**Background**

Joinery shops and training workshops make cabinet sides, doors and worktops on a saw, a spindle moulder and a separate drilling machine. Each change of machine costs time and accuracy. They need one CNC router machining centre for wood panels, loaded by one person from the front. We plan to build 60 a year.

**Goals**

- Panels up to 3200 x 1100 mm, 50 mm thick and 150 kg: rout the outline right through, and drill the face and all four edges in one clamping.
- Load the next panel at one end while the machine works at the other.
- Rapid travel of at least 50 m/min in both horizontal directions.
- At least 8 kW at the router cutter.
- At least six tools changed automatically, each up to 3 kg and 130 mm long from the gauge line.
- Hole positions within 0.2 mm.
- Panel height between 750 and 950 mm above the floor.

**Constraints**

- Floor space 6.5 x 4.5 m, with the controls and all travel; ceiling 2.7 m; mass up to 3.5 t.
- Supply: 380 V three-phase, 17 kW, through an IEC 60309 63 A plug; compressed air at 0.6 MPa through a DN 7.2 coupling; vacuum at 60 kPa from the site's pump.
- Extraction ducts to EN 1506, 125 and 100 mm.
- ISO 30 tool holders, which customers already own, and drilling at the 32 mm cabinet pitch.
- Emergency stop to IEC 60204-1, within reach along the whole front.
- Fine dust all day, one or two shifts.
- Parts and labour of at most €45,000 a machine.

**Design reasoning**

## What the panel asks of the machine

Routing right round a panel and drilling its edges means that the edges must hang free, with air beneath. Full router torque on a 16 mm cutter gives 7.2 N m / 0.008 m = 900 N sideways, which the clamping must resist.

For the drives I allow 1000 kg moving along the bed, 240 kg across it and 140 kg vertically. These are estimates. I aim for 5 m/s².

## One arm from behind

| Choice | Taken | Rejected, and why |
|---|---|---|
| Carrying the head | Column behind the bed, one cantilever arm | Portal: stiffer, but needs a second guideway and drive along the edge where panels are loaded |
| Holding panels | Vacuum pods on movable cross rails | Flat vacuum table: needs a spoil board, and blocks edge drilling |
| Long axis | Rack and pinion | Ball screw: 50 mm diameter over 4.3 m whirls near 450 rpm, or 18 m/min at 40 mm lead |
| Cross axis | 40 x 40 ball screw | 20 mm lead: needs 3000 rpm for 60 m/min |
| Tool store | Disc on the column | Rack at the bed's end: up to 3.6 m of travel for each change |

The cross screw spans 1.82 m. With a root of about 34 mm it whirls near 1950 rpm; at 40 mm lead it turns at only 1500.

The arm pays for the open front. It is a welded box 330 high and 300 deep, with 10 mm top, bottom and back and a 15 mm face. At full reach the saddle's middle hangs 1435 mm ahead of the column flange. The arm's own sag under the head is FL³/3EI = 2400 x 1435³ / (3 x 210,000 x 2.16 x 10⁸) = 0.05 mm. The arm's twist, the column and the guides add to that, so accuracy needs a test.

## Keeping the column upright

The column rides on the bed's rear face on two size 35 rails, 405 mm apart. The head at full reach makes 2.4 kN x 1.16 m = 2.8 kN m about them, or 3.4 kN a block. Braking the head at 8.2 m/s² adds 2.3 kN m across blocks 510 mm apart, 2.2 kN each. The helical pinion's side thrust, 8.2 kN x tan 19.5° = 2.9 kN, falls mostly on the near pair, about 1.4 kN each, so a block is pushed or pulled with up to about 7 kN square to the bed's face; weight and braking load it vertically as well. A 24 mm carriage plate with two gussets ties the blocks to the column.

## Three axes, three drives

| Axis | Travel, speed | Needed at 5 m/s² | Available, rated / peak |
|---|---|---|---|
| Along (X) | 3620 mm, 60 m/min | 5.0 kN | 9.5 N m x 10 x 0.92 / 31.8 mm = 2.7 / 8.2 kN |
| Across (Y) | 1660 mm, 60 m/min | 1.2 kN | 11.5 x 0.9 x 2π / 40 mm = 1.6 / 4.9 kN |
| Vertical (Z) | 250 mm, 20 m/min | 1.1 kN | 4.8 x 0.9 x 2π / 10 mm = 2.7 / 8.1 kN |

A 63 mm air cylinder at 0.35 MPa lifts 980 N of the vertical slide. If air fails, the motor's 12 N m brake holds the full 1.4 kN, which puts only 2.2 N m on the 10 mm screw.

Y and Z use the same design of drive housing, bearing set, coupling and end support. The coupling carries 40 N m; the larger motor peaks at 34.5. The thrusts needed leave out friction and the inertia of rotors and screws, which on the 10 mm lead outweighs the slide itself; both have to be added from the makers' data.

A switch slows X and Y to 20 m/min over their last 100 mm. From there X stops in about 7 mm at peak thrust, ahead of its buffers.

## Eighteen pods with free edges

Six cross rails carry three pods each. All are set by hand, which spares 24 driven axes. A pod's sealed area is about 113 x 132 mm, so 60 kPa holds with 0.9 kN. At a friction of 0.3, four pods resist the 900 N; the router's 8.6 N m peak makes 1075 N, which takes five. That friction, and the pods' grip on their rail, are to be tested.

Magnets in the pods open only the vacuum ports beneath them. Panels lie 850 mm above the floor. Stop pins and a stop bar at each end locate them, 3285 mm apart between the bars, so a panel of up to about 1.2 m can wait at one end while another is cut. Two such panels leave 885 mm between them for hood and arm.

## Router, drills and dust on one slide

A bought 9 kW ISO 30 spindle sits beside a bought boring head with seven vertical and two double horizontal spindles at 32 mm pitch. The boring head has its own 120 mm slide, so its bits park just above the lower end of the router's collet nut.

A brush shoe surrounds the cutter. Its hose and a telescoping tube from the drills end in two sockets in the hood roof.

The disc holds eight tools on a 230 mm radius. A 150 mm tool clears the plate below by almost 14 mm. A printed cover on that plate encloses the magazine's gears, which a finger could otherwise reach; it ends 142 mm from the disc's axis, clear of the hanging tools.

## What each family is made of

| Pieces | Material | Process and what it asks |
|---|---|---|
| Bed, column, arm | Mild steel S235 | Laser-cut plate and hollow section, welded; bed and arm are stress-relieved, and their seat bars carry 5 mm to mill off |
| Bed covers, hood sheets, cabinet shell | Steel DC01 | Laser, bend; constant thickness |
| Cross rails, stop bars | Aluminium 6063-T6 | Extruded; ducts and grooves must run the full length |
| Saddle, slide plates, screw housings | Aluminium 6061-T6 | Sawn and milled |
| Magazine hub, gears | Steel C45 | Turned; gears hobbed |
| Tool forks | Acetal | Laser-cut, milled V-ridge; jaws must spring |
| Rail handles and caps, guards, nozzles | PA12 | Powder printed; no moulds |
| Hood panes | Polycarbonate | Sawn and drilled; wide holes let them grow |

A cast bed 4.5 m long needs a pattern that 60 machines a year repay slowly, so cost decides for welding. The rails use 6 x 1.3 m x 60 = 468 m of section a year, enough to justify a die.

Guides, screws, rack, motors, reducers, cylinders, pods and controls are bought.

## Cables, air and oil

Three conduits join the cabinet to connectors in the bed's far end plate. Cables run inside the bed, through the X chain, up the column, through the arm and over the Y chain. Hatches in column and arm give access for tying them. Each cross rail has its own vacuum hose, lying in a U that rolls along the chip tray. One lubricator feeds a distributor on each slide.

## Building it, and getting back in

Weld and machine the bed; fit rails and rack; add air units, tray and covers; build the table; hang the column; set the rack mesh. Then come arm, saddle, hood sides, vertical slide, spindle, boring head, hood roof and front, magazine and cabinet.

For service, with its plugs and oil line off, four screws free the X gearbox, which slides out through a slot in the carriage while the column stays on its blocks. The hood front swings up through 90 degrees.

## Check against the brief

| Target | Verdict |
|---|---|
| 3200 x 1100 x 50 mm, through-routing | Met: 3285 mm between stops; the 62 mm flutes of a 150 mm tool pass 12 mm below a 50 mm panel |
| Face and four edges drilled | Met at both stops. With the bars 3525 mm apart, the end drill would be 145 mm short of getting past a panel at the far stop, and vertical holes would begin 25 mm from that end. So the far bar stands 240 mm further in, with the table rails' ends, and the drill's tip gets 240 - 145 = 95 mm beyond the panel; 3285 - 3200 = 85 mm is to spare |
| 150 kg panel | Met: a rail sags 0.10 mm with half the panel at mid-span, 0.14 mm with it on an end pod; one person needs the site's lifting gear to load it |
| Load while working | Partly met: two stations, for panels up to about 1.2 m; longer ones reach under the moving arm. The machine itself does not guard the operator: a safety mat before each station must stop the arm there, or keep it out, while someone stands on it |
| 50 m/min | Met: 60 |
| 8 kW at the cutter | Met: 9 |
| Six tools, 3 kg, 130 mm | Met for number and length: eight, 150 mm. Whether the acetal forks hold 3 kg each as the column brakes, and do not creep, has to be worked out and tested |
| 0.2 mm hole position | To be tested |
| Panel height | Met: 850 mm |
| 6.5 x 4.5 m floor | Missed with mats, as the cabinet now stands: 5.7 x 4.1 m before the fence and mats are added, with the hood shut, the cabinet set 500 mm clear of the moving magazine, since a gap of 70 could crush a person, and the Y chain's bend in front of the head at full reach. ISO 13855 puts a mat's outer edge at least 1.2 m ahead of the hood's reach: 0.63 + 1.2 + 3.13 = 4.96 m to the cabinet's far side, so the cabinet must move from behind the column |
| 2.7 m ceiling | Met: 2.44 m |
| 3.5 t | Met by estimate: 3.05 t; to be weighed |
| 380 V, 17 kW | Motor ratings total 16.9 kW, and router and drills do not cut together. That leaves 17 - 15.2 = 1.8 kW for losses, fans and controls, too little with all else at full load, so the controller must limit the axes while the router works hard; input to be measured |
| Plug, air, vacuum, ducts, ISO 30, 32 mm pitch | Met, but the magazine's forks fit only ISO 30 holders with a DIN 69871 flange; forks for customers' other flanges must be offered, and their pull studs checked against the spindle's gripper |
| Emergency stop | Met for reach: the rope runs along the front on the apron's upper slope, 635 mm above the floor, within the 0.6 to 1.7 m of ISO 13850, and 50 mm above the middle of the start buttons. Under the apron, at 200 mm, a standing person's hand would miss it. Stop category 1 is to be tested |
| Dust, one or two shifts | Wiped guides, sealed bearings, automatic oiling of X, Y and Z; life to be tested |
| €45,000 | Not costed; parts and labour must be priced before release. Served by one column and drive, welded plate, hand-set pods, shared screw parts and no moulds |

Besides the targets not fully met, one weak spot remains. Nothing detects a person in the column's path: a fence round the rear and both ends, with an interlocked gate, must come with the machine. Its place and the mats' within 6.5 x 4.5 m have to be worked out, and both cost money and open access.

The model that follows does not show the mats, the fence or other forks. No machine should be released before it has the mats, the fence and forks for its owner's holders. Is 1.2 m long enough for the panels you load during work?

design.py (build123d, millimetres) builds the pieces and their assembly, and ends with product, the parts list, where each made piece names the folder of its shop programs. Its other words: bodies: what moves as one, the first standing still; joins: how the copies of a body hold; joints: a tree, each at 0 in the pose drawn; stops: copies that meet at the end of a range; loops: pins that close a linkage; couples: gears, screws, belts and cables; cables: drawn only; order: each copy with the way it comes from, and how far; show: about six seconds of the product at work; beside: lies by the product; carries: the load of its use; yearly: how many are made in a year; spec: the ratings, loads, sizes and flows of such a product; drives: what moves each axis; tools: tool points with their payload. Part 1 of 7:

FILE: design.py
"""Cantilever pod-and-rail CNC router.

x runs across the bed to the rear (machine axis Y), y along the bed (machine axis X), z up.
The control cabinet stands behind the bed. The vacuum pump and the compressor belong to the site: air ends at a coupling in the far end plate, the vacuum at its manifold.
"""

import math
from collections import Counter, defaultdict, namedtuple
from contextlib import contextmanager

from build123d import *


X, Y, Z = Vector(1, 0, 0), Vector(0, 1, 0), Vector(0, 0, 1)
CENTRE = [(0, 0)]


def grid(dx, dy, x=0, y=0):
    """The four corners of a rectangle about (x, y)."""
    return [(x + i * dx / 2, y + j * dy / 2) for i in (-1, 1) for j in (-1, 1)]


def row(pitch, count, x=0, y=0):
    """Points along the first axis, centred on (x, y)."""
    return [(x + pitch * (k - (count - 1) / 2), y) for k in range(count)]


def stack(pitch, count, x=0, y=0):
    """Points along the second axis, centred on (x, y)."""
    return [(u, v) for v, u in row(pitch, count, y, x)]


def polar(radius, angle, x=0, y=0):
    return x + radius * math.cos(math.radians(angle)), y + radius * math.sin(math.radians(angle))


def circle(d, count, start=0):
    """A bolt circle."""
    return [polar(d / 2, start + 360 * k / count) for k in range(count)]


def shifted(points, x=0, y=0):
    return [(u + x, v + y) for u, v in points]


def around(points, pattern):
    """The pattern at each of the points."""
    return [spot for point in points for spot in shifted(pattern, *point)]


# ---- Screws: ISO 261 pitches, ISO 273 clearance holes, counterbores for ISO 4762 heads
PITCH = {3: 0.5, 4: 0.7, 5: 0.8, 6: 1, 8: 1.25, 10: 1.5, 12: 1.75, 24: 3}
TAP_DRILL = {3: 2.5, 4: 3.3, 5: 4.2, 6: 5, 8: 6.8, 10: 8.5, 12: 10.2, 24: 21}
CLEAR = {3: 3.4, 4: 4.5, 5: 5.5, 6: 6.6, 8: 9, 10: 11, 12: 13.5}
COUNTERBORE = {5: 9.5, 6: 11, 8: 15, 10: 18}
RUN = 0.1  # play on the diameter where a shaft runs in its own bought unit
LEAD_IN = 0.8
EDGE_BREAK = 0.3  # laser-cut edges that a hand can meet are broken with a hand tool before bending or welding
WIDE_WASHER = (6.4, 18, 1.6)  # ISO 7093 M6, under heads that bear on plastics
CLINCH, CLINCH_SHANK = {4: (5.4, 7.9, 2), 6: (8.7, 11, 4)}, 0.9  # self-clinching nuts: shank, body, height; the shank's length

X_RANGE, Y_RANGE, Z_RANGE = (-2420, 1200), (-1080, 580), (-250, 0)  # the spindle passes the front pins and both side stops by 25 or more
OVERRUN = 3  # the limit switches trip so far past a range; X and Y then stop within 9, ahead of their buffers
SLOW_ZONE = 100  # a second switch holds X and Y to 20 m/min so far before each end
BORING_STROKE, SHOE_STROKE, STOP_STROKE, PIN_STROKE = 120, 160, 60, 75

# ---- Profile rail guides, DIN 645 sizes; each rail lies against a milled shoulder, and each slide has two pins against its master blocks
Guide = namedtuple("Guide", "w h seat screw pitch block_w block_h block_l under holes thread")
GUIDE_25 = Guide(23, 22, 13, 6, 60, 48, 40, 84, 5.5, 35, 9)
GUIDE_30 = Guide(28, 26, 14, 8, 80, 60, 45, 97, 6, 40, 11)
GUIDE_35 = Guide(34, 29, 17, 8, 80, 70, 55, 112, 7.5, 50, 13)
SHOULDER_H, GROOVE_PLAY, RAIL_GROOVE_PLAY = 4, 0.04, 0.12  # a table rail is pushed against the rear wall of its groove
DATUM_D, DATUM_L, DATUM_PROUD, DATUM_HOLE = 8, 40, 16, 7.98

# ---- Bed
BED_L, BED_W, BED_H = 4480, 900, 650
PLATE_T, PLATE_LIFT = 10, 4
FOOT_L, FOOT_W, FOOT_PITCH, FOOT_COUNT, ARCH_H = 320, 120, 1040, 5, 50
FOOT_Y = [k * FOOT_PITCH for k in range(FOOT_COUNT)]
BEAM_L, BEAM_W, BEAM_TOP = BED_L - 2 * PLATE_T, 200, 630
FRONT_BEAM_H, FRONT_BEAM_WALL, REAR_BEAM_H, REAR_BEAM_WALL, REAR_FACE = 400, 8, 500, 12, 880
REAR_BEAM_X = REAR_FACE - BEAM_W
DIAPHRAGM_TOP, DIAPHRAGM_WINDOW = 570, (BED_W / 2 - 10, 380, 380, 240)
END_NOTCH = [(765, BED_H), (745, 585), (195, 585), (180, BED_H)]
END_REAR_EDGE = [(BED_W, 130), (888, 340), (888, 440), (925, 440), (925, 475), (890, 485), (905, 560), (950, 570), (950, 622), (925, BED_H)]
SOLE_Z, SOLE_T, PAD_D, PAD_H, PAD_SEAT = 14, 25, 80, 12, 4
LEVELLING_SCREW = 60
TOE_X, TOE_H, REAR_SCREW_X = 1030, 60, 985  # the rear feet reach out under the column
ANCHOR_D, ANCHOR_Y = 18, 90  # for the site's M16 floor anchors
SEAT_W, SEAT_T = 50, 20
X_SEAT = REAR_FACE + SEAT_T
X_RAIL_Z, X_RAIL_Y, X_RAIL_L, SEAT_COUNT = (180, 585), 2250, 4320, 3
X_RAIL_HOLES = row(GUIDE_35.pitch, X_RAIL_L // GUIDE_35.pitch)
RACK_Z, RACK_SIDE, RACK_PITCH_Z, RACK_HOLES = 457, 29, 442, row(160, 27)
RACK_BACK = RACK_SIDE - 2 + RACK_PITCH_Z - RACK_Z
X_STOP, X_STOP_FOOT, X_STOP_ENDS = (30, 50, 130), (66, 50, 20), [(12, 1), (BED_L - 12, -1)]  # with the way to the middle of the bed
X_STOP_Z, X_STOP_HOLES, BUFFER_X, BUFFER_D, BUFFER_L, BUFFER_STUD = 245, stack(26, 2, 50), 87, 50, 50, 14
DOG, DOG_HOLES = (50, 20, 30), row(28, 2)
CAM_L, CAM_HOLES = 150, row(120, 2)
SENSOR_D, SENSOR_L, SENSOR_GAP = 12, 70, 2  # M12 x 1
SENSOR_REACH = 4  # at that gap it switches while a dog's edge is still so far from its axis
X_SENSOR_Y, X_SENSOR_Z = 3130, (300, 260)  # the limit switch, then the slow-down switch
DOG_LEAD, CAM_LEAD = DOG[0] / 2 + SENSOR_REACH + OVERRUN, CAM_L / 2 - SLOW_ZONE
X_DOG_Y, X_CAM_Y = ((X_SENSOR_Y + X_RANGE[0] - lead, X_SENSOR_Y + X_RANGE[1] + lead) for lead in (DOG_LEAD, CAM_LEAD))

# ---- Covers of the bed
SHEET, SHEET_R, LONG_BEND_R = 2, 2, 20
APRON = [(0, BED_H), (-80, BED_H), (-100, 610), (-100, 310), (-70, 220), (0, 220)]
APRON_FACE, APRON_BOTTOM = APRON[2][0], APRON[-1][1]
APRON_BRACKET_Y, APRON_BRACKET_W, APRON_BRACKET_T, APRON_BRACKET_LEG = [y + FOOT_L / 2 for y in FOOT_Y], 40, 6, 50
APRON_SCREW_X = -35
BUTTON_Y, BUTTON_Z, BUTTON_HOLE = (1005, 2760), 585, 22.5  # IEC 60947-5-1, 22 mm
GROMMET_HOLE, GROMMET_X, GROMMET_Y, HOSE_OUTLET = 25, -35, (700, 2040, 2415, 3620, 3700, 4230, 4400), (-40, 525)
SETTER_AT, SETTER_BASE, SETTER_BARREL, SETTER_GLAND = (42, 570), (72, 12), (44, 50), (28, 44)  # the gland: its height on the barrel, and its reach
ROPE_DROP, ROPE_EYE_Y = 20, (60, 1500, 2900)  # the stop rope runs along the whole apron, above the start buttons
ROPE_SWITCH, ROPE_SWITCH_AT, ROPE_SWITCH_HOLES, ROPE_SWITCH_ENTRY = (44, 100, 42), (0, 4400), stack(70, 2), (12, 6)
CHIP_TRAY = [(140, BEAM_TOP), (202, BEAM_TOP), (250, 578), (630, 578), (678, BEAM_TOP), (740, BEAM_TOP)]
CHIP_TRAY_Y = (12, 3690)
CHIP_TRAY_HOLES = [point for x in (162, 718) for point in stack(900, 5, x, sum(CHIP_TRAY_Y) / 2)]
TRAY_FLOOR = CHIP_TRAY[2][1] + SHEET
FEED_Y = (1430, 1590, 1750, 1910, 2130, 2230)  # air and vacuum come up near the middle of each cross rail's travel
AIR_HOLES, COIL = [(280, y) for y in FEED_Y], (226, 52, 6, 13)  # the coiled tubes: x, radius, turns, pitch
POST_LEAD_HOLES = grid(280, 3020, BED_W / 2, 1710)
HOSE_D, HOSE_BORE, HOSE_LANES, BARB_END = 22, 16, (510, 450, 390), 34
HOSE_WAYS = (-1, -1, -1, 1, 1, 1)  # two loops share a lane, and roll away from each other
BULKHEADS, BULKHEAD_D, BULKHEAD_H, BULKHEAD_TAIL = list(zip(HOSE_LANES * 2, FEED_Y)), 20, 12, 36
SPACER_D, SPACER_L = 20, 45
COVER, COVER_AT = (872, 765, 122), (440, 4082)
COVER_RIM, COVER_SLOPE = 56, 100  # how high its sides stand, and how far in the slopes run
COVER_HOLES, PILLAR_L = grid(600, 660), COVER[2] - SHEET
BOX, BOX_WALL, BOX_HOLES, BOX_LID_HOLES, BOX_ENTRY = (255, 195, 80), 2, grid(200, 160), grid(235, 175), 60
BOX_WINDOW, BOX_WINDOW_Z = (120, 40, 15), 42
BOARD, BOARD_HOLES, BOARD_AT, BOARD_Z = (140, 70, 1.6), grid(130, 60), (-40, 0), 12
FIELD_PLUG, VALVE_PLUGS, SENSOR_PLUGS, PLUG_H = (-62.5, 0), row(20, 4, 14, 26), row(11.5, 10, 1, -26), 12
BED_BOX_AT = (3930, 490)  # box, manifold and air unit lie under the bed cover
MANIFOLD_AT, MANIFOLD_HOLES, AIR_UNIT_AT, AIR_UNIT_HOLES = (3960, 330), row(300, 2), (4320, 420), row(130, 2)
MANIFOLD_PORTS, MANIFOLD_COILS = row(44, 6), row(132, 2)

# ---- Table
TABLE_X, TABLE_Y, TABLE_SPAN = BED_W / 2, 1710, 770  # its far end lies where the end drill still gets past a panel
TABLE_GUIDE_X = (TABLE_X - TABLE_SPAN / 2, TABLE_X + TABLE_SPAN / 2)
TABLE_SEAT_L, TABLE_GUIDE_L, TABLE_END_STOP = TABLE_Y - PLATE_T, 3120, 1570
TABLE_GUIDE_HOLES = row(GUIDE_25.pitch, TABLE_GUIDE_L // GUIDE_25.pitch)
TABLE_BLOCK_L, RISER, RISER_ARCH = 160, (110, 125, 60), (52, 32)  # the riser's cheeks reach down beside its block
CROSS_RAIL, CROSS_RAIL_Y = (1300, 125, 50), (597, 1012, 1340, 1738, 2048, 2572)
CROSS_RAIL_Z = BED_H + GUIDE_25.block_h + RISER[2]
TABLE_REACH = TABLE_END_STOP - SPACER_D / 2
CROSS_RAIL_SPAN = (TABLE_Y - TABLE_REACH, TABLE_Y + TABLE_REACH)  # between the end stops: the rails gather at either, so each runs 2160
CROWN, HOOK_GROOVE = (106, 20), (3, 6)  # the raised track that the pods ride on, and the groove at its foot
RIB_GROOVES, RIB_GROOVE, SIDE_GROOVE_Z = (40, 92), (4, 3), 15  # the spans of the grooves between the crown's ribs
WEB_Y, DUCT, SIDE_VOID, SIDE_VOID_SPAN = 33, (40, 34), (10, 22), 102
RAIL_END_HOLES = row(2 * WEB_Y, 2, y=15)
PORTS, PORT_D, PORT_WALL = row(110, 11), 14, (CROSS_RAIL[2] - DUCT[1]) / 2  # M14 x 1.5
BALL_D, BALL_Z, BALL_LIFT, NIPPLE_DROP = 5, 3, 1.5, 22
PIN_X, PIN_HOLE, PIN_D, PIN_FLANGE_HOLES = (-510, 480), 18, 14, row(48, 2)  # the pins pass through a web, clear of the vacuum duct
HAND_VALVE_X, HAND_VALVE = -600, (30, 36, 40)
HANDLE_L, RAIL_CAP_T, CAP_T = 70, 10, 6
DUCT_SEAL, SEAL_CORD, SEAL_GROOVE = (46, 41, 5), 2.5, (3.4, 2)  # O-ring 50 x 2.5, squeezed by 20%
POD, POD_SKIRT, POD_PLAY, POD_NECK, POD_PAD = (135, 150, 50), 19, 0.2, 6, (127, 146, 10)
LEVER_RECESS, LEVER_T, LEVER_W, LEVER_Z, LEVER_TIP, LEVER_SWING = 8, 6, 14, 18, 50, 60
CAM_AT, CAM_SHAFT, CAM_TYRE, CAM_THROW = (-62, -7), 8, (12, 16, 60), 1.5  # at dead centre its tyre is squeezed by 0.3
POD_X = [(70, 368, 708), (53, 293, 711), (28, 362, 653), (61, 387, 691), (52, 388, 678), (28, 377, 631)]
POST_Y, POST_HOLES, POST_H, POST_Z = 1665, grid(36, 44), 96, BED_H + SHOULDER_H
POST_BORE, POST_ROD, POST_GUIDES, POST_GUIDE_D = 25, 10, stack(44, 2), 12
STOP_BAR, STOP_BAR_CAP_HOLES, STOP_BAR_SLOTS = (1010, 45, 60), stack(36, 2, y=30), (12, 30)  # the top 26 of its faces is plain, for thin panels
PEDAL, PEDALS = (190, 150, 115), [(-353, 746, 44), (-417, 1309, 33), (-416, 1853, 35), (-431, 2563, 30)]

# ---- Servos: 130 flange, 110 pilot, M8 on a 145 circle, 22 shaft; 60 flange, 50 pilot, M5 on a 70 circle, 14 shaft
Servo = namedtuple("Servo", "side flange pilot bolts screw shaft shaft_l rotor")
SERVO_130, SERVO_60 = Servo(130, 14, 110, 145, 8, 22, 55, 70), Servo(60, 8, 50, 70, 5, 14, 30, 32)
X_MOTOR_L, Y_MOTOR_L, Z_MOTOR_L, MAGAZINE_MOTOR_L = 200, 155, 240, 105
Reducer = namedtuple("Reducer", "side length pilot bolts screw shaft shaft_l key end_screw")
X_REDUCER, MAGAZINE_REDUCER, REDUCER_RATIO = Reducer(115, 150, 110, 130, 8, 32, 52, 10, 10), Reducer(60, 85, 40, 52, 5, 14, 38, 5, 5), 10
PINION_PROUD = 1  # a pinion stands out from its shaft, so that the end washer clamps it against the shoulder

# ---- Column
CARRIAGE_X, CARRIAGE_Y, CARRIAGE_Z = X_SEAT + GUIDE_35.block_h, 2855, 390
CARRIAGE, CARRIAGE_GUSSET, CARRIAGE_GUSSET_Z = (640, 520, 24), (220, 240, 12), (172, 632)
X_BLOCKS = [point for z in X_RAIL_Z for point in row(510, 2, 10, z - CARRIAGE_Z)]
X_DATUMS = [(y, z + (GUIDE_35.block_w + DATUM_D) / 2) for y, z in X_BLOCKS[:2]]
PINION_D, PINION_W = 63.66, 26  # 30 teeth of module 2, helical: 200 mm a turn
PINION_SHRINK = 0.04  # shrunk on at 150 C: friction alone holds 470 N m, against a peak of 262
PINION_AT = (-215, 410 - CARRIAGE_Z)
GUARD_R, GUARD_H, GUARD_WALL, GUARD_EAR_T, GUARD_HOLES, OIL_JET_Z = 38, 50, 3, 4, row(144, 2), 30
MOTOR_PLATE, MOTOR_PLATE_HOLES, REDUCER_SLOT = (200, 200, 20), grid(170, 170), 134  # the plate bridges the slot, by which the X drive slides out for service
COLUMN_X, COLUMN_Y, COLUMN_TOP = (1205, 1630), (2780, 3080), 1137
COLUMN_SIDE_T, COLUMN_SKIN_T, COLUMN_SKIN_R, COLUMN_INSET = 12, 8, 12, 8
COLUMN_FOOT_X, COLUMN_FOOT_Z = CARRIAGE_X + CARRIAGE[2], (160, CARRIAGE_Z + CARRIAGE[1] / 2)
COLUMN_HEEL_X, COLUMN_HEEL_Z = 1300, 560
FLANGE, FLANGE_AT = (484, 370, 19), (1417, sum(COLUMN_Y) / 2)
FLANGE_HOLES = row(135, 4, y=-169) + row(135, 4, y=169)
DOWELS, DOWEL_D, DOWEL_L, DIAMOND = [(-135, -169), (135, 169)], 12, 36, (11.95, 3)  # the second is a diamond pin: size over its lands, and their width
PIN_COLLAR, PIN_COLLAR_SEAT = (16, 2.8), (18, 3)  # the diamond pin is pressed in to its collar, which the arm shuts in
CABLE_WAY, CABLE_WAY_D, FLANGE_WAY_D = (1330, 2875), 100, 130  # the grommet in the arm's top holds the cables off the flanges
HATCH, HATCH_LAP, HATCH_HOLES, COLUMN_HATCH_AT, ARM_HATCH_X = 200, 25, grid(226, 226), (1415, 850), 1400  # to lay and tie the cables
COLUMN_BOX_AT, COLUMN_OUTLETS, OUTLET_D = (1333, 838), [(1420, 460), (1570, 980)], 50
LEAD_HOLE, X_LEAD_AT, Y_LEAD_AT = 20, (1030, X_SENSOR_Z[0]), (85, 290)  # for the sensors' leads

# ---- Arm
ARM_X, ARM_Y, ARM_Z, ARM_H = (-410, 1640), COLUMN_Y, 1340, 330
ARM_L, ARM_MID, ARM_TOP = ARM_X[1] - ARM_X[0], sum(ARM_X) / 2, ARM_Z + ARM_H / 2
ARM_FACE_T, ARM_END_T, ARM_RIB_X = 15, 20, (0, 400, 800, 1210)
ARM_INSIDE = (ARM_Y[1] - ARM_Y[0] - ARM_FACE_T - PLATE_T, ARM_H - 2 * PLATE_T)
ARM_INSIDE_Y = ARM_Y[0] + ARM_FACE_T + ARM_INSIDE[0] / 2
RAIL_PAD_H, Y_RAIL_SPAN, Y_RAIL_HOLES = 45, 260, row(GUIDE_30.pitch, 26)
Y_SCREW_Y = ARM_Y[0] - RAIL_PAD_H

# ---- Ball screws, DIN 69051 nuts; housing, bearings, coupling and end support are the same on both
BallScrew = namedtuple("BallScrew", "d lead nut flange flats flange_t bolts base")
Y_SCREW, Z_SCREW = BallScrew(40, 40, 63, 93, 70, 14, 78, 45), BallScrew(32, 10, 50, 80, 62, 12, 65, 40)
JOURNAL, SHOULDER_D, SCREW_END_D, SCREW_END_Z = 25, 32, 20, 88
BEARING_205, BEARING_005 = (25, 52, 15), (25, 47, 12)  # ISO 15
BEARING_PILOT, LIP_D = 5, 44  # the outer ring stands out of the housing and centres it in its plate
SHIM = (LIP_D, 51.5, 0.5)  # peeled at assembly until the outer rings are nipped by 0.02
LOCK_NUT, COUPLING, COUPLING_Z = (40, 14), (56, 70), 58  # M25 x 1.5
HOUSING, HOUSING_HOLES, CHAMBER_D, CHAMBER_Z, ACCESS_D, ACCESS_Z = (130, 130, 150), grid(100, 60), 84, 55, 30, 80
SUPPORT, SUPPORT_AXIS, SUPPORT_HOLES, SUPPORT_SEAT = (140, 30, 78), 43, row(104, 2), 22
SUPPORT_SHIM = 2  # peeled at assembly until the screw runs parallel to the rails
NUT_HOUSING_W, NUT_HOUSING_L, NUT_HOUSING_BACK, NUT_HOUSING_HOLES = 124, 60, 38, grid(96, 30)
BUMPER, LONG_BUMPER = (42, 60, 8), (42, 60, 16)  # Y has the long ones
WIDE_BUMPER = (54, 70, 16)  # at the foot of Z: it stands round the bearing seat, and the nut's housing lands on it
Y_SUPPORT_X, Z_SUPPORT_Z = -172, 1520

# ---- Saddle
SADDLE_X, SADDLE_BACK = 820, Y_SCREW_Y - GUIDE_30.block_h
SADDLE_W, SADDLE_T, SADDLE_Z = 400, 30, (1160, 1905)
SADDLE_FACE = SADDLE_BACK - SADDLE_T
Y_BLOCKS, Y_NUT_X = grid(210, Y_RAIL_SPAN, 25), 198
Y_DATUMS = [(x, z + (GUIDE_30.block_w + DATUM_D) / 2) for x, z in Y_BLOCKS if z < 0]
Y_SENSORS = [(0, 85), (0, -85)]  # the limit switch, then the slow-down switch
Y_DOG_X, Y_CAM_X = ((SADDLE_X + Y_RANGE[0] - lead, SADDLE_X + Y_RANGE[1] + lead) for lead in (DOG_LEAD, CAM_LEAD))
Z_RAIL_SPAN, Z_RAIL_L, Z_RAIL_Z, Z_RISER, Z_RISER_KEY = 260, 700, 1540, (40, 45), 2  # each riser sits in a groove of the saddle
Z_RAIL_HOLES = row(GUIDE_25.pitch, 12)
Z_SCREW_Y = SADDLE_FACE - SUPPORT_SHIM - SUPPORT_AXIS
Z_DOG_AT = (-85, 1800)
TOP_PLATE_X, TOP_PLATE_Y, TOP_PLATE_T = (-295, 215), (-70, 125), 25
TOP_PLATE_HOLES = [(x, SADDLE_BACK - SADDLE_T / 2 - Z_SCREW_Y) for x in (-180, -100, 100, 180)]
DECK_Z = SADDLE_Z[1] + TOP_PLATE_T
BALANCER, BALANCER_X, BALANCER_HOLES, BALANCER_BORE, BALANCER_ROD, BALANCER_NOSE = (75, 470), -250, grid(56.5, 56.5), 63, 20, (45, 29)  # ISO 15552
LUBRICATOR, LUBRICATOR_AT, LUBRICATOR_HOLES = (100, 70, 205), (-135, 10), stack(92, 2)
DISTRIBUTOR, DISTRIBUTOR_HOLES, OIL_PITCH, OIL_HOLE = (80, 24, 16), row(64, 2), 8, 13  # one on each slide
X_DISTRIBUTOR_AT, Y_DISTRIBUTOR_AT, Z_DISTRIBUTOR_AT = (30, -10), (45, 350), (0, 185)  # on carriage, saddle and Z plate
X_OIL_HOLE, Z_OIL_HOLES = (110, -10), row(Z_RAIL_SPAN, 2, y=145)
VALVES, VALVES_AT, VALVES_HOLES, VALVE_ROW = (56, 64, 98), (101, -10), stack(84, 2), stack(12, 5)
SHELF_X, SHELF_Y, SHELF_T, SHELF_H = (400, 680), (2700, 2945), 6, 207
RIGHT_CONDUIT, LEFT_CONDUIT, CONDUIT_Y, CONDUIT_GLAND, CONDUIT_GLAND_SHANK = 36, 32, 2790, 50, 14  # the glands: M50 x 1.5
CONDUITS = {RIGHT_CONDUIT: (915, CONDUIT_Y), LEFT_CONDUIT: (712, CONDUIT_Y)}  # their fixed ends
SHELF_WING = (955, 2830)  # the far corner of the wing that takes their glands
SHELF_HOLES = shifted(row(55, 3, 600) + [(CONDUITS[RIGHT_CONDUIT][0], 0)], y=2720)
HEAD_BOX_AT = (545, 2040)
STAY_AT, STAY, STAY_T, STAY_EYE, STAY_HOLES = (-28, 2066), (218, 70, 40), 5, (182, 48), row(36, 2, y=-25)

# ---- Cable chains
LINK, CHAIN_H, CHAIN_W, CHAIN_WALL, CHAIN_PIN, CHAIN_BEND = 83, 76, 100, 5, 20, 30
CHAIN_END, CHAIN_FLOOR, CHAIN_SCREWS, FIXED_SEAT, MOVING_SEAT = 112, 6, (56, 96), 40, 48  # the seats lie so far under the pins
Chain = namedtuple("Chain", "links reach rise")  # the last pin, from the first
Y_CHAIN = Chain(25, -355, 484)
X_CHAIN = Chain(29, -607, 310)
TRAY_W, TRAY_H, TRAY_T, TRAY_SCREW_SPAN = 150, 45, 3, 112
Y_CHAIN_AT, Y_TRAY_X, Y_TRAY_SCREW_X = (734, CABLE_WAY[1]), (-250, 1420), (-180, 600, 1200)
X_CHAIN_AT, X_TRAY_Y = (1120, 2620), (2080, BED_L)
OUTRIGGER_X, OUTRIGGER_Y, OUTRIGGER_W, OUTRIGGER_T = (850, 1200), [y + 62 for y in FOOT_Y[2:]], 100, 10
CONNECTOR, CONNECTOR_HOLES, CONNECTOR_WINDOW = (45, 125, 85), stack(145, 2), (35, 108)  # size 24B
BUNDLE_AT, BUNDLE_Y = (560, 302), 1960  # the chain's cables run through the diaphragms' windows, and leave the bed here
CONNECTORS = row(70, 3, BUNDLE_AT[0] - 35, BUNDLE_AT[1])  # on the far end plate, clear of all that moves
BED_AND_EARTH, POWER, SIGNALS = range(len(CONNECTORS))  # what each connector carries, on the bed and on the cabinet alike
CONTACTS = {BED_AND_EARTH: row(16, 2), **dict.fromkeys((POWER, SIGNALS), around(stack(20, 5), row(16, 2)))}  # where the chain's cables end on each
AIR_INLET_AT, AIR_INLET_SHANK, AIR_INLET_BORE = (370, BUNDLE_AT[1]), 18, 7.2  # beside the connectors
CHAIN_WINDOW = (108, 84, 19)
BED_EARTH, COLUMN_EARTH, HEAD_EARTH, STUD_H = (4380, 420), (1240, 368), (640, 2790), 22
CHAIN_BRACKET_X, CHAIN_BRACKET_H, CHAIN_BRACKET_TAB = (372, 505), 85, (55, 30)  # the tab takes the cable ties
X_BRACKET, X_BRACKET_T, X_BRACKET_HOLES = (120, 150, 85), 6, row(70, 2, y=-55)

# ---- Z slide
Z_PLATE_BACK, Z_PLATE_Z = SADDLE_FACE - Z_RISER[1] - GUIDE_25.block_h, 1600
Z_PLATE_X, Z_PLATE_Y, Z_PLATE_T = (-280, 296), (-220, 280), 25
Z_PLATE_FACE = Z_PLATE_BACK - Z_PLATE_T
Z_BLOCKS, Z_NUT_Z = grid(Z_RAIL_SPAN, 300, y=80), 1870
Z_DATUMS = [(x - (GUIDE_25.block_w + DATUM_D) / 2, z) for x, z in Z_BLOCKS if x < 0]
LUG, LUG_Z, LUG_HOLES = (60, 40, 65), 255, row(36, 2)
SPINDLE_X, SPINDLE_SIDE, GAUGE_Z, NOSE_D, NOSE_L, SPINDLE_L = 180, 144, 1190, 100, 185, 330  # the long nose leaves room to lift the dust shoe
SPINDLE_PLATE, SPINDLE_PLATE_Z = (200, SPINDLE_L, 20), GAUGE_Z + NOSE_L + SPINDLE_L / 2
SPINDLE_PLATE_HOLES, SPINDLE_HOLES = stack(140, 3, -88) + stack(140, 3, 88), stack(130, 3, -45) + stack(130, 3, 45)
SPINDLE_PLATE_DATUMS, SPINDLE_DATUMS = stack(220, 2, (SPINDLE_PLATE[0] + DATUM_D) / 2), stack(220, 2, -(SPINDLE_SIDE + DATUM_D) / 2)
SPINDLE_PLUG = (94, 445)
SPINDLE_Y = Z_PLATE_FACE - SPINDLE_PLATE[2] - SPINDLE_SIDE / 2
TAPER = [(31.75 / 2, 0), (31.75 / 2 - 48 * 7 / 48, 48)]  # ISO 30, 7:24
HOLDER_FLANGE, HOLDER_FLANGE_Z, HOLDER_L, CUTTER_D, TOOL_L = 50, (-19.1, -3.2), 70, 16, 150  # DIN 69871 SK30
HOLDER_GROOVE, HOLDER_GROOVE_W, HOLDER_GROOVE_Z, HOLDER_FLANK = 44.3, 3.75, -11.1, math.tan(math.radians(30))  # its 60 degree groove, at the root
SHOE_D, SHOE_H, SHOE_T, SHOE_TOP, SHOE_Y, BRUSH_H = 260, 75, 6, 1208, 2430, 80  # lowered, the bristles end 7 above the cutter's tip
SHOE_RING_D, BRUSH_CARRIER = 254, (8, 12)
DUCT_D, DUCT_Y, DUCT_H, CUFF = 129, -119, 130, (3, 30)  # for a 125 hose
THROAT, DUCT_TAB_T, DUCT_TAB_HOLES, PRINTED_WALL = (123, -53, 14), 5, row(190, 2, y=-36), 3  # the throat's radius, chord and corners
NOZZLE_D, NOZZLE_AT, NOZZLE_Z, NOZZLE_HOLES = 101, (-175, -48), (-85, 120), row(124, 2, y=60)  # beside the boring head
SLIDING_DUCT, SLIDING_DUCT_SEAT, DRILL_SOCKET_D, DRILL_SOCKET_L = (95, 2, 495), 40, 104, 460  # it slides in the roof's socket, and laps it by 47 at its lowest
LIFTER, LIFTER_AT, LIFTER_HOLES, LIFTER_FOOT_HOLES = (60, 220, 40), (45, -105), stack(180, 2), stack(20, 2)
BORING_SLIDE, BORING_SLIDE_AT, BORING_SLIDE_HOLES = (140, 240, 55), (-130, -60), grid(118, 200)
ROD_LOCK = (32, 45, 50)  # applied by springs, released by air
BORING_TABLE_HOLES, BORING_Y, BORING_Z, BORING_PITCH = grid(64, 60, y=60), 2400, 1215, 32  # system 32; parked, the bits stand above the collet nut
BORING_SPINDLES = [(0, -1), (1, -1), (2, -1), (-1, -1), (-2, -1), (-2, -2), (-2, -3)]  # in pitches from the motor
BORING_CASE, BORING_CROSS_Z = (230, 125, 120), -45  # width, reach ahead of the motor, height
QUILL_STROKE, QUILL_PISTON, QUILL_SLEEVE = 60, 24, 28  # each vertical spindle advances by itself
CROSS_STROKE, CROSS_PISTON, CROSS_RODS = 75, 20, row(64, 2)  # and each cross spindle drops 30 below their tips
CROSS_HEADS = [((0, 0), 0), ((-3, -2), 90)]  # in pitches from the motor, and turned by: one bores along x, one along y

# ---- Hood
HOOD_X, HOOD_Y, HOOD_Z = (446, 1260), 2230, (1243, 1836)
HOOD_W, HOOD_H, HOOD_D = HOOD_X[1] - HOOD_X[0], HOOD_Z[1] - HOOD_Z[0], SADDLE_FACE - HOOD_Y
HOOD_LAP, FLAP_TOP, FLAP_SWING = 45, 26, 90  # the front is a flap
ROOF_D, ROOF_T, ROOF_RIM, ROOF_HOLES = 200, 3, 26, row(90, 2, 120, HOOD_H - 15)
SOCKETS, SOCKET_L = [(SADDLE_X + SPINDLE_X, 2326), (SADDLE_X + BORING_SLIDE_AT[0] + NOZZLE_AT[0], BORING_Y + NOZZLE_AT[1])], 50  # take EN 1506 duct ends 125 and 100
HINGE, HINGE_X, HINGE_KNUCKLE, HINGE_LUG, HINGE_Y = (70, 28, 4), row(350, 3), 12, 16, FLAP_TOP + 1
FLAP_HINGE_HOLES, ROOF_HINGE_HOLES = row(46, 2, y=-14), row(46, 2, y=18)
DOOR_SWITCH, DOOR_SWITCH_AT, DOOR_SWITCH_HOLES = (24, 134, 30), (-18, -345), stack(50, 2, y=22)  # on the lower gusset
DOOR_TARGET, DOOR_TARGET_X, DOOR_TARGET_HOLES = (40, 20, 14), 378, row(24, 2)
FRONT_WINDOW, SIDE_WINDOW, SIDE_WINDOW_Y, WINDOW_Z = (726, 500), (305, 500), 228, 294
PANE_T, PANE_LAP = 4, (24, 15)
HOOD_BACK_X, HOOD_BACK_HOLES = 170, stack(220, 3, 185, 320)
HOOD_BRACKET = (190, 40, 12)  # one at each screw, inside the back flanges
HOOD_GUSSET_Z, HOOD_LEAD_AT = (14, 564), (-18, -22)
CURTAIN_Z, CURTAIN_H, STRIP_W = 13, 235, 28
FRONT_CURTAIN, SIDE_CURTAIN = (-118, 20), (222, 13)  # middle, strips
GRIP, GRIP_X, GRIP_HOLES = (140, 24, 22), 9, row(100, 2)
FRONT_CURTAIN_HOLES, SIDE_CURTAIN_HOLES = [(-250, 0), (-90, 0), (255, 0)], row(150, 3)

# ---- Magazine; it takes tools up to 150 long from the gauge line, which pass 14 over its plate
MAGAZINE_X, POCKET_R, POCKETS = SADDLE_X + SPINDLE_X + Y_RANGE[1] + 230, 230, 8
DISC_D, DISC_T, DISC_Z, FORK_T, FORK_W, FORK_R, FORK_HOLES = 400, 5, 1055, 5, 74, (140, 258), stack(30, 2, -70)
FORK_SEAT, FORK_THROAT, FORK_LAND, FORK_LEAD_IN, FORK_SLOT = 44.5, 41, 3.5, 3, 20  # its V-ridge fits the groove of a DIN 69871 SK30 holder
FORK_BEVEL = (FORK_T - FORK_LAND) / 2
CHANGE_Z = DISC_Z + DISC_T + FORK_T / 2 - HOLDER_GROOVE_Z - GAUGE_Z
MODULE, WHEEL_TEETH, PINION_TEETH, GEAR_W, GEAR_Z, BACKLASH = 2, 90, 18, 16, 918, 0.1
MAGAZINE_DRIVE_ANGLE, MAGAZINE_KEYWAY = 205, MAGAZINE_REDUCER.shaft / 2 + 2.3  # DIN 6885
MAGAZINE_DRIVE = polar(MODULE * (WHEEL_TEETH + PINION_TEETH) / 2, MAGAZINE_DRIVE_ANGLE)
INDEX_AT, INDEX_HOLE = polar(70, 135), 2 * SENSOR_D
HUB_D, HUB_PILOT, HUB_HOLES = 80, 40, circle(60, 4, 45)
HUB_HOUSING, HUB_FLANGE, HUB_FLANGE_HOLES = (70, 75), (110, 12), circle(90, 4)
BRACKET_X, BRACKET_TUBE, BRACKET_Z, BRACKET_END_Y = 1555, (80, 100, 5), 845, 2365
BRACKET_FLANGE, BRACKET_HOLES = (150, 180, 15), grid(116, 140)
MAGAZINE_PLATE_T, MAGAZINE_PLATE_Y, MAGAZINE_PLATE_END = 15, 102, 102
GEAR_GAP, GEAR_COVER_H, GEAR_COVER_FLANGE, GEAR_COVER_HOLES = 3, 38, (200, 4), grid(178, 178)
MAGAZINE_PLATE_Z = BRACKET_Z + BRACKET_TUBE[1] / 2

# ---- Control cabinet. It stands free on its leads, set back until the magazine passes its doors by 500
CABINET, CABINET_AT, CABINET_RIM, CABINET_BAND, CABINET_SILL = (560, 800, 1730), (2850, 1140), 25, 45, 40
CABINET_FOOT, CABINET_FEET, CABINET_FOOT_HOLES = (90, 90, 20), grid(470, 710), stack(24, 2, -22)
CABINET_SIDE_HOLES = around(row(CABINET[1] - 32, 2), stack(400, 5))
DOOR_GAP, DOOR_PIVOT, DOOR_SWING, PIVOT_D, PIVOT_L = 3, 20, 98, 8, 8  # each door turns on two hidden shoulder screws
DOOR = (370, CABINET[2] - 2 * (CABINET_BAND + DOOR_GAP), 34)
DOOR_X, MULLION = CABINET[1] / 2 - CABINET_RIM - DOOR_GAP - DOOR[0] / 2, (80, 5)
LATCH, LATCH_AT, LATCH_DROP, LATCH_HOLES, LATCH_SWING = (28, 135, 10), (60, 40), 48, stack(70, 2, y=-65), 90
LATCH_SPINDLE, LATCH_SQUARE, LATCH_LUG_Z, LATCH_CAM = 12, 8, (-20, -14), (45, 20, 4)
ISOLATOR, ISOLATOR_PLATE, ISOLATOR_X, ISOLATOR_HOLES, ISOLATOR_SHAFT = (80, 84, 70), (88, 104, 14), -275, grid(68, 68), 8
DOOR_STUD_AT, BACK_STUD_AT, STUD_FLANGE = (90, -500), (200, 330), (20, 2)
PANEL, PANEL_CASE, PANEL_HOLES, DISPLAY_Z, KEY_PANEL_Z = (400, 270, 14), (348, 218, 70), grid(376, 246), 1570, 1288
SCREEN, SCREEN_Y, SOFT_KEYS = (290, 180, 2), 10, row(29, 10, y=-104)
KEY_PLATE, KEY_PLATE_Y, KEY, KEY_MAT_T = (376, 196, 1), 27, (20, 15, 5), 2
KEYS = row(36, 10, y=109) + row(24, 2, -122, 24) + [key for x, y, columns, rows in ((-86, 64, 5, 3), (46, 54, 3, 4), (144, 44, 3, 5), (-44, -26, 3, 3)) for key in around(stack(20, rows, x, y), row(24, columns))]
STOP_BUTTON_AT, PANEL_BUTTONS, PANEL_KNOBS, PANEL_SWITCHES = (-150, -96), row(224, 2, 46, -96), row(76, 2, 46, -96), stack(60, 2, -160, 52) + [(144, -48)]
PANEL_CONTROLS = [STOP_BUTTON_AT, *PANEL_BUTTONS, *PANEL_KNOBS, *PANEL_SWITCHES]
VENT, VENT_WINDOW, VENT_HOLES, FANS, OUTLETS = (160, 150, 10), 125, grid(142, 132), row(200, 2, y=125), row(200, 2, y=1620)
PENDANT, PENDANT_AT, PENDANT_WHEEL_Y, PENDANT_GLAND_AT, PENDANT_LEAD = (70, 190, 38), (242, 1375), -42, (160, 1040), 6
PENDANT_MAGNET, PENDANT_MAGNETS, CONTROL_STEM = (20, 3), stack(110, 2), (22, 20)  # the controls: IEC 60947-5-1, 22 mm
MAINS_GLAND, MAINS_GLAND_AT, MAINS_D, MAINS_PLUG, MAINS_PLUG_Y = 32, (-150, 120), 22, (110, 240), 2100  # the plug: IEC 60309, 63 A
CABINET_CONNECTORS = row(70, 3, 40, 150)
BACKPLATE, BACKPLATE_X, BACKPLATE_Z, BACKPLATE_RAIL = (740, 1300, 3), 217, 910, (40, 8)
BACKPLATE_RAILS, BACKPLATE_RAIL_HOLES = stack(BACKPLATE[1] - BACKPLATE_RAIL[0], 2), row(340, 3)
# What the mounting plate carries: size and places
DEVICES = {"Breaker block": ((260, 100, 80), [(-150, 460)]), "Contactor": ((55, 90, 95), [(75, 460)]), "Boring inverter": ((110, 130, 155), [(215, 460)]),
           "Spindle inverter": ((200, 320, 190), [(-180, 80)]), "Large servo drive": ((100, 250, 200), row(120, 2, 50, 80)), "Small servo drive": ((70, 180, 180), row(85, 2, 258, 80)),
           "Control transformer": ((120, 110, 110), [(-220, -340)]), "Power supply": ((60, 125, 115), [(-90, -340)]), "Safety relay": ((45, 100, 115), row(60, 2, 20, -340)),
           "Input and output module": ((200, 120, 50), [(200, -340)])}
DEVICE_EAR = (14, 2)


# ================================================================ Features


def at(x=0, y=0, z=0, up=Z, along=None):
    """A frame at (x, y, z): its z points up, its x along."""
    along = along if along is not None else Y if abs(up.X) > 0.9 else X
    return Location(Plane((x, y, z), x_dir=along, z_dir=up))


def top(z):
    return Pos(0, 0, z)


def under(z=0):
    """The underside of a face, for points that are symmetric about x."""
    return at(0, 0, z, -Z)


def flipped(points):
    """Points of an upper face, as its underside has them."""
    return [(u, -v) for u, v in points]


def block(xs, ys, zs, mode=Mode.ADD):
    """A box between limits; a single number is a size about the origin."""
    spans = [span if isinstance(span, tuple) else (-span / 2, span / 2) for span in (xs, ys, zs)]
    with Locations(tuple(sum(span) / 2 for span in spans)):
        Box(*(abs(span[1] - span[0]) for span in spans), mode=mode)


def boss(d, z0, z1, points=CENTRE, face=Location(), mode=Mode.ADD):
    with Locations(*[face * Pos(u, v, (z0 + z1) / 2) for u, v in points]):
        Cylinder(d / 2, abs(z1 - z0), mode=mode)


def holes(face, points, d, depth):
    boss(d, -depth, 0, points, face, Mode.SUBTRACT)


def tapped(face, points, size, depth):
    """Blind threads; the tap drill runs on three pitches."""
    holes(face, points, size, depth)
    holes(face, points, TAP_DRILL[size], depth + 3 * PITCH[size])


def counterbored(face, points, size, sunk, through):
    holes(face, points, CLEAR[size], through)
    holes(face, points, COUNTERBORE[size], sunk)


def seat(face, points, d, depth):
    """A bore that fits, with its lead-in."""
    holes(face, points, d, depth)
    with Locations(*[face * Pos(u, v, -LEAD_IN / 2) for u, v in points]):
        Cone(d / 2, d / 2 + LEAD_IN, LEAD_IN, mode=Mode.SUBTRACT)


def break_edges(part, thickness):
    """Both rims of the outline and the windows of a plate or a bent sheet."""
    cut = [face for face in part.faces() if face.area < thickness * face.outer_wire().length / 2 and not any(edge.is_closed and edge.radius < 100 for edge in face.edges())]
    count = Counter(edge for face in cut for edge in face.edges() if abs(edge.length - thickness) > 0.001)
    chamfer([edge for edge, faces in count.items() if faces == 1], EDGE_BREAK)


def outline(points, plane=Plane.XY):
    with BuildSketch(plane) as sketch:
        with BuildLine():
            Polyline(*points, close=True)
        make_face()
    return sketch.sketch


def plate(width, height, radius=0, x=0, y=0, plane=Plane.XY):
    with BuildSketch(plane) as sketch:
        with Locations((x, y)):
            RectangleRounded(width, height, radius) if radius else Rectangle(width, height)
    return sketch.sketch


def octagon(side, corner, plane=Plane.XY):
    with BuildSketch(plane) as sketch:
        Rectangle(side, side)
        chamfer(sketch.vertices(), corner)
    return sketch.sketch


def hexagon(across_flats, plane=Plane.XY):
    with BuildSketch(plane) as sketch:
        RegularPolygon(across_flats / 2, 6, major_radius=False)
    return sketch.sketch


def beside(points, distance):
    """The polyline that runs this far to the left of points."""
    ways = [(Vector(b) - Vector(a)).normalized() for a, b in zip(points, points[1:])]
    lefts = [Z.cross(way) for way in (ways[0], *ways, ways[-1])]
    moved = [Vector(point) + (a + b) * (distance / (1 + a.dot(b))) for point, a, b in zip(points, lefts, lefts[1:])]
    return [(v.X, v.Y) for v in moved]


def bent(points, thickness, radius, plane=Plane.XY):
    """The section of a bent sheet: points run along one face, the metal lies to their left, radius is the inner one."""
    other = beside(points, thickness)
    with BuildSketch(plane) as sketch:
        add(outline([*points, *other[::-1]]))
        for k in range(1, len(points) - 1):
            a, b, c = (Vector(point) for point in points[k - 1:k + 2])
            outer, inner = (points[k], other[k]) if (b - a).cross(c - b).Z > 0 else (other[k], points[k])
            fillet(sketch.vertices().sort_by_distance((*inner, 0))[0], radius)
            fillet(sketch.vertices().sort_by_distance((*outer, 0))[0], radius + thickness)
    return sketch.sketch


def turned(profile, mode=Mode.ADD):
    """Revolves (radius, z) points about z."""
    revolve(outline(profile, Plane.XZ), Axis.Z, mode=mode)


def steps(*stages):
    """The (radius, z) profile of a solid stepped shaft from (diameter, from, to) stages, bottom first."""
    return [(0, stages[0][1]), *[(d / 2, z) for d, *ends in stages for z in ends], (0, stages[-1][2])]


def box_section(width, height, wall, plane=Plane.XY):
    """EN 10219 hollow section."""
    with BuildSketch(plane) as sketch:
        RectangleRounded(width, height, 2 * wall)
        RectangleRounded(width - 2 * wall, height - 2 * wall, wall, mode=Mode.SUBTRACT)
    return sketch.sketch


def spur_gear(teeth):
    """Involute teeth, 20 degrees, with a tooth on +x."""
    pitch_r = MODULE * teeth / 2
    base_r, tip_r, root_r = pitch_r * math.cos(math.radians(20)), pitch_r + MODULE, pitch_r - 1.25 * MODULE

    def roll(r):
        pressure = math.acos(min(base_r / r, 1))
        return math.tan(pressure) - pressure

    def half(r):
        return math.degrees((math.pi * MODULE / 2 - BACKLASH) / (2 * pitch_r) + roll(pitch_r) - roll(r))

    first = max(base_r, root_r)
    radii = [first + (tip_r - first) * share for share in (0, 0.1, 0.3, 0.6, 1)]
    with BuildSketch() as sketch:
        with BuildLine():
            for k in range(teeth):
                middle, step = 360 * k / teeth, 360 / teeth
                for side in (-1, 1):
                    Spline(*[polar(r, middle + side * half(r)) for r in radii])
                    if first > root_r:
                        Line(polar(root_r, middle + side * half(first)), polar(first, middle + side * half(first)))
                RadiusArc(polar(tip_r, middle - half(tip_r)), polar(tip_r, middle + half(tip_r)), -tip_r)
                RadiusArc(polar(root_r, middle + half(first)), polar(root_r, middle + step - half(first)), -root_r)
        make_face()
    return sketch.sketch


def chain_links(chain, travel=0):
    """The first pin and the heading of each link. The chain lies in its tray, rolls up through its tightest bend and runs straight to the moving end."""
    lying, slope = chain.links / 2, 0
    for _ in range(80):
        links, pin = [], (0, 0)
        for k in range(chain.links):
            links.append((pin, min(180, max(slope, 180 - CHAIN_BEND * (k + 1 - lying)))))
            pin = polar(LINK, links[-1][1], *pin)
        lying += (pin[0] - chain.reach - travel) / (2 * LINK)
        slope += math.degrees((chain.rise - pin[1]) / (LINK * (chain.links - lying - 3)))
    return links


def chain_angles(chain, travel=0):
    """How far each link is turned against the one before."""
    headings = [180] + [heading for _, heading in chain_links(chain, travel)]
    return [b - a for a, b in zip(headings, headings[1:])]


def pane_holes(window):
    span = window[0] + PANE_LAP[0]
    return stack(window[1] - 20, 2, -span / 2) + stack(window[1] - 20, 2, span / 2)


def nut_holes(screw):
    """DIN 69051 form B: six holes, and eight from size 40."""
    angles = (-45, 0, 45) if screw.d < 40 else (-45, -15, 15, 45)
    return [polar(screw.bolts / 2, angle + side) for side in (0, 180) for angle in angles]


BRUSH_SCREWS = [at(*polar(SHOE_RING_D / 2, angle), BRUSH_CARRIER[1] / 2, Vector(polar(1, angle)), Z) for angle in (0, 90, 180, 270)]
FRONT_CURTAIN_THREADS = [(-x, y) for x, y in FRONT_CURTAIN_HOLES + shifted(GRIP_HOLES, GRIP_X - FRONT_CURTAIN[0])]
X_BRACKET_Z = SOLE_Z + TRAY_T + FIXED_SEAT + X_CHAIN.rise - MOVING_SEAT
Y_BRACKET_Z = DECK_Z + SHELF_T + SPACER_L
Y_CHAIN_FIXED = [(Y_CHAIN_AT[0] + s, Y_CHAIN_AT[1]) for s in CHAIN_SCREWS]
Y_CHAIN_MOVING = shifted(Y_CHAIN_FIXED, Y_CHAIN.reach)

X_CHAIN_FIXED = [(X_CHAIN_AT[0], X_CHAIN_AT[1] - s) for s in CHAIN_SCREWS]
X_CHAIN_MOVING = shifted(X_CHAIN_FIXED, 0, -X_CHAIN.reach)
Y_TRAY_HOLES = around([(x, Y_CHAIN_AT[1]) for x in Y_TRAY_SCREW_X], stack(TRAY_SCREW_SPAN, 2))
X_TRAY_HOLES = around([(X_CHAIN_AT[0], y) for y in OUTRIGGER_Y], row(TRAY_SCREW_SPAN, 2))


# ================================================================ Bed


def arched_foot(toe):
    """The lower edge that all cross plates share, from front to rear."""
    rear = [(TOE_X, PLATE_LIFT), (TOE_X, TOE_H)] if toe else [(BED_W, PLATE_LIFT)]
    return [(0, PLATE_LIFT), (FOOT_W, PLATE_LIFT), (FOOT_W, ARCH_H), (BED_W - FOOT_W, ARCH_H), (BED_W - FOOT_W, PLATE_LIFT), *rear]


def make_end_plate():
    with BuildPart() as part:
        extrude(outline([*arched_foot(toe=False), *END_REAR_EDGE, *END_NOTCH, (0, BED_H)]), PLATE_T, dir=Z)
        break_edges(part, PLATE_T)
    return part.part


def make_far_end_plate():
    with BuildPart() as part:
        extrude(outline([*arched_foot(toe=True), *END_REAR_EDGE, *END_NOTCH, (0, BED_H)]), PLATE_T, dir=Z)
        for spot in CONNECTORS:
            extrude(plate(*CONNECTOR_WINDOW, 4, *spot), PLATE_T, mode=Mode.SUBTRACT)
        holes(top(PLATE_T), around(CONNECTORS, CONNECTOR_HOLES), 6, PLATE_T)
        holes(top(PLATE_T), [AIR_INLET_AT], BULKHEAD_D + 0.5, PLATE_T)
        break_edges(part, PLATE_T)
    return part.part


def make_diaphragm():
    rear, front = BEAM_TOP - REAR_BEAM_H, BEAM_TOP - FRONT_BEAM_H
    x, z, width, height = DIAPHRAGM_WINDOW
    with BuildPart() as part:
        extrude(outline([*arched_foot(toe=True), (BED_W, rear), (REAR_BEAM_X, rear), (REAR_BEAM_X, DIAPHRAGM_TOP), (BEAM_W, DIAPHRAGM_TOP), (BEAM_W, front), (0, front)]), PLATE_T, dir=Z)
        extrude(plate(width, height, 50, x, z), PLATE_T, mode=Mode.SUBTRACT)
        break_edges(part, PLATE_T)
    return part.part


def beam_top_holes(middle, height, wall):
    """Threads for the chip tray and the cover, and room for the side stops' guide rods, in the beam whose middle lies at this x."""
    rods = around(grid(TABLE_SPAN, 2 * POST_Y, TABLE_X, TABLE_Y), POST_GUIDES)
    for spots, d in ((CHIP_TRAY_HOLES + shifted(COVER_HOLES, *COVER_AT), 6), (rods, POST_GUIDE_D + 6)):
        holes(top(height / 2), shifted([(x, y) for x, y in spots if abs(x - middle) < BEAM_W / 2], -middle, -PLATE_T), d, wall)


def make_front_beam():
    middle_z = BEAM_TOP - FRONT_BEAM_H / 2
    inner = at(BEAM_W / 2, -PLATE_T, -middle_z, X)
    with BuildPart() as part:
        extrude(box_section(BEAM_W, FRONT_BEAM_H, FRONT_BEAM_WALL, Plane.XZ), -BEAM_L)
        beam_top_holes(BEAM_W / 2, FRONT_BEAM_H, FRONT_BEAM_WALL)
        holes(inner, shifted(MANIFOLD_HOLES, *MANIFOLD_AT) + shifted(AIR_UNIT_HOLES, *AIR_UNIT_AT), 6, FRONT_BEAM_WALL)
    return part.part


def make_rear_beam():
    rear = at(BEAM_W / 2, -PLATE_T, REAR_BEAM_H / 2 - BEAM_TOP, X)
    with BuildPart() as part:
        extrude(box_section(BEAM_W, REAR_BEAM_H, REAR_BEAM_WALL, Plane.XZ), -BEAM_L)
        beam_top_holes(REAR_BEAM_X + BEAM_W / 2, REAR_BEAM_H, REAR_BEAM_WALL)
        holes(rear, [(y + way * u, X_STOP_Z + v) for y, way in X_STOP_ENDS for u, v in X_STOP_HOLES], 10, REAR_BEAM_WALL)
        holes(rear, around([(y, X_SENSOR_Z[0]) for y in X_DOG_Y], DOG_HOLES) + around([(y, X_SENSOR_Z[1]) for y in X_CAM_Y], CAM_HOLES), 6, REAR_BEAM_WALL)
        holes(rear * top(REAR_BEAM_WALL - BEAM_W), shifted(BOX_HOLES, *BED_BOX_AT) + [BED_EARTH], 6, REAR_BEAM_WALL)
    return part.part


def sole_plate(xs):
    """About its levelling screw."""
    with BuildPart() as part:
        block(xs, FOOT_L - 2 * PLATE_T, (0, SOLE_T))
        holes(top(SOLE_T), CENTRE, 24, SOLE_T)
        holes(top(SOLE_T), [(0, ANCHOR_Y)], ANCHOR_D, SOLE_T)
        break_edges(part, SOLE_T)
    return part.part


def make_sole_plate():
    return sole_plate(FOOT_W)


def make_rear_sole_plate():
    return sole_plate((BED_W - FOOT_W - REAR_SCREW_X, TOE_X - REAR_SCREW_X))


def make_levelling_pad():
    with BuildPart() as part:
        turned([(0, 0), (PAD_D / 2, 0), (PAD_D / 2, PAD_H - 4), (PAD_D / 2 - 4, PAD_H), (0, PAD_H)])
        holes(top(PAD_H), CENTRE, 25, PAD_SEAT)
    return part.part


def make_guide_seat():
    """The rail rests on the shoulder along its lower edge."""
    length = X_RAIL_L / SEAT_COUNT
    with BuildPart() as part:
        block(length, SEAT_W, (0, SEAT_T))
        block(length, (-SEAT_W / 2, -GUIDE_35.w / 2), (SEAT_T, SEAT_T + SHOULDER_H))
        holes(top(SEAT_T), row(GUIDE_35.pitch, len(X_RAIL_HOLES) // SEAT_COUNT), GUIDE_35.screw, SEAT_T)
    return part.part


def make_rack_seat():
    """The shoulder along its upper edge backs the rack against the pinion."""
    length = X_RAIL_L / SEAT_COUNT
    with BuildPart() as part:
        block(length, SEAT_W, (0, SEAT_T))
        block(length, (RACK_BACK, SEAT_W / 2), (SEAT_T, SEAT_T + SHOULDER_H))
        holes(top(SEAT_T), [(x, y) for x, y in RACK_HOLES if abs(x) < length / 2], 8, SEAT_T)
    return part.part


def make_table_seat():
    """x runs from the middle of the table outward. The rail lies in the groove; the side stop's cylinder stands on the lands."""
    lands = SEAT_T + SHOULDER_H
    with BuildPart() as part:
        block((0, TABLE_SEAT_L), SEAT_W, (0, lands))
        block((0, TABLE_SEAT_L), GUIDE_25.w + RAIL_GROOVE_PLAY, (SEAT_T, lands), Mode.SUBTRACT)
        holes(top(lands), [(x, y) for x, y in TABLE_GUIDE_HOLES if x > 0] + [(TABLE_END_STOP, 0)] + [(POST_Y + y, x) for x, y in POST_HOLES], 6, lands)
        holes(top(SEAT_T), [(POST_Y + y, x) for x, y in POST_GUIDES], POST_GUIDE_D + 1, SEAT_T)
    return part.part


def make_outrigger():
    with BuildPart() as part:
        block((0, OUTRIGGER_X[1] - OUTRIGGER_X[0]), OUTRIGGER_W, (0, OUTRIGGER_T))
        holes(top(OUTRIGGER_T), row(TRAY_SCREW_SPAN, 2, X_CHAIN_AT[0] - OUTRIGGER_X[0]), 6, OUTRIGGER_T)
    return part.part


def make_x_stop_foot():
    """x = 0 is toward the end of the bed, z = 0 lies on the rear beam."""
    length, width, thickness = X_STOP_FOOT
    with BuildPart() as part:
        block((0, length), width, (0, thickness))
        holes(top(thickness), X_STOP_HOLES, CLEAR[10], thickness)
    return part.part


def make_x_stop():
    thickness, width, length = X_STOP
    with BuildPart() as part:
        block((0, thickness), width, (0, length))
        tapped(at(thickness, 0, BUFFER_X - X_STOP_FOOT[2], X), CENTRE, 10, BUFFER_STUD + 3)
    return part.part


def dog(length, points):
    with BuildPart() as part:
        block(length, DOG[1], (0, DOG[2]))
        counterbored(top(DOG[2]), points, 6, DOG[2] - 15, DOG[2])
    return part.part


def make_sensor_dog():
    return dog(DOG[0], DOG_HOLES)


def make_slow_down_cam():
    return dog(CAM_L, CAM_HOLES)


def make_apron_bracket():
    height = BED_H - APRON_BOTTOM - 2 * SHEET
    with BuildPart() as part:
        section = bent([(-APRON_BRACKET_LEG, 0), (0, 0), (0, height), (-APRON_BRACKET_LEG, height)], APRON_BRACKET_T, APRON_BRACKET_T, Plane.XZ)
        extrude(section, APRON_BRACKET_W / 2, both=True)
        holes(top(height), [(APRON_SCREW_X, 0)], 6, height)
    return part.part


ROPE_FACE = at(-92, 0, 626, Vector(2, 0, -1), Vector(-1, 0, -2))  # on the apron's upper slope; z points inward, y along the bed


def make_apron():
    with BuildPart() as part:
        extrude(bent(APRON, SHEET, LONG_BEND_R, Plane.XZ), BED_L, dir=Y)
        holes(top(BED_H), [(APRON_SCREW_X, y) for y in APRON_BRACKET_Y], CLEAR[6] + 1, BED_H)
        holes(top(APRON_BOTTOM + SHEET), [(GROMMET_X, y) for y in GROMMET_Y], GROMMET_HOLE, SHEET)
        holes(ROPE_FACE * top(2 * SHEET), [(0, y) for y in ROPE_EYE_Y], CLINCH[6][0], 3 * SHEET)
        holes(ROPE_FACE * top(2 * SHEET), shifted(ROPE_SWITCH_HOLES, *ROPE_SWITCH_AT), CLEAR[6], 3 * SHEET)
        holes(ROPE_FACE * top(2 * SHEET), [ROPE_SWITCH_AT], ROPE_SWITCH_ENTRY[0] + 0.5, 3 * SHEET)
        holes(at(APRON_FACE + SHEET, up=X), [(y, BUTTON_Z) for y in BUTTON_Y], BUTTON_HOLE, SHEET)
        break_edges(part, SHEET)
    return part.part


def apron_cap(outlet):
    with BuildPart() as part:
        with BuildSketch() as sketch:
            add(outline(beside(APRON, SHEET)))
            fillet(sketch.vertices().filter_by(lambda v: v.X < -1), LONG_BEND_R + 1)
        extrude(amount=SHEET, dir=Z)
        if outlet:
            holes(top(SHEET), [HOSE_OUTLET], GROMMET_HOLE, SHEET)
    return part.part


def make_near_apron_cap():
    return apron_cap(outlet=True)


def make_far_apron_cap():
    return apron_cap(outlet=False)
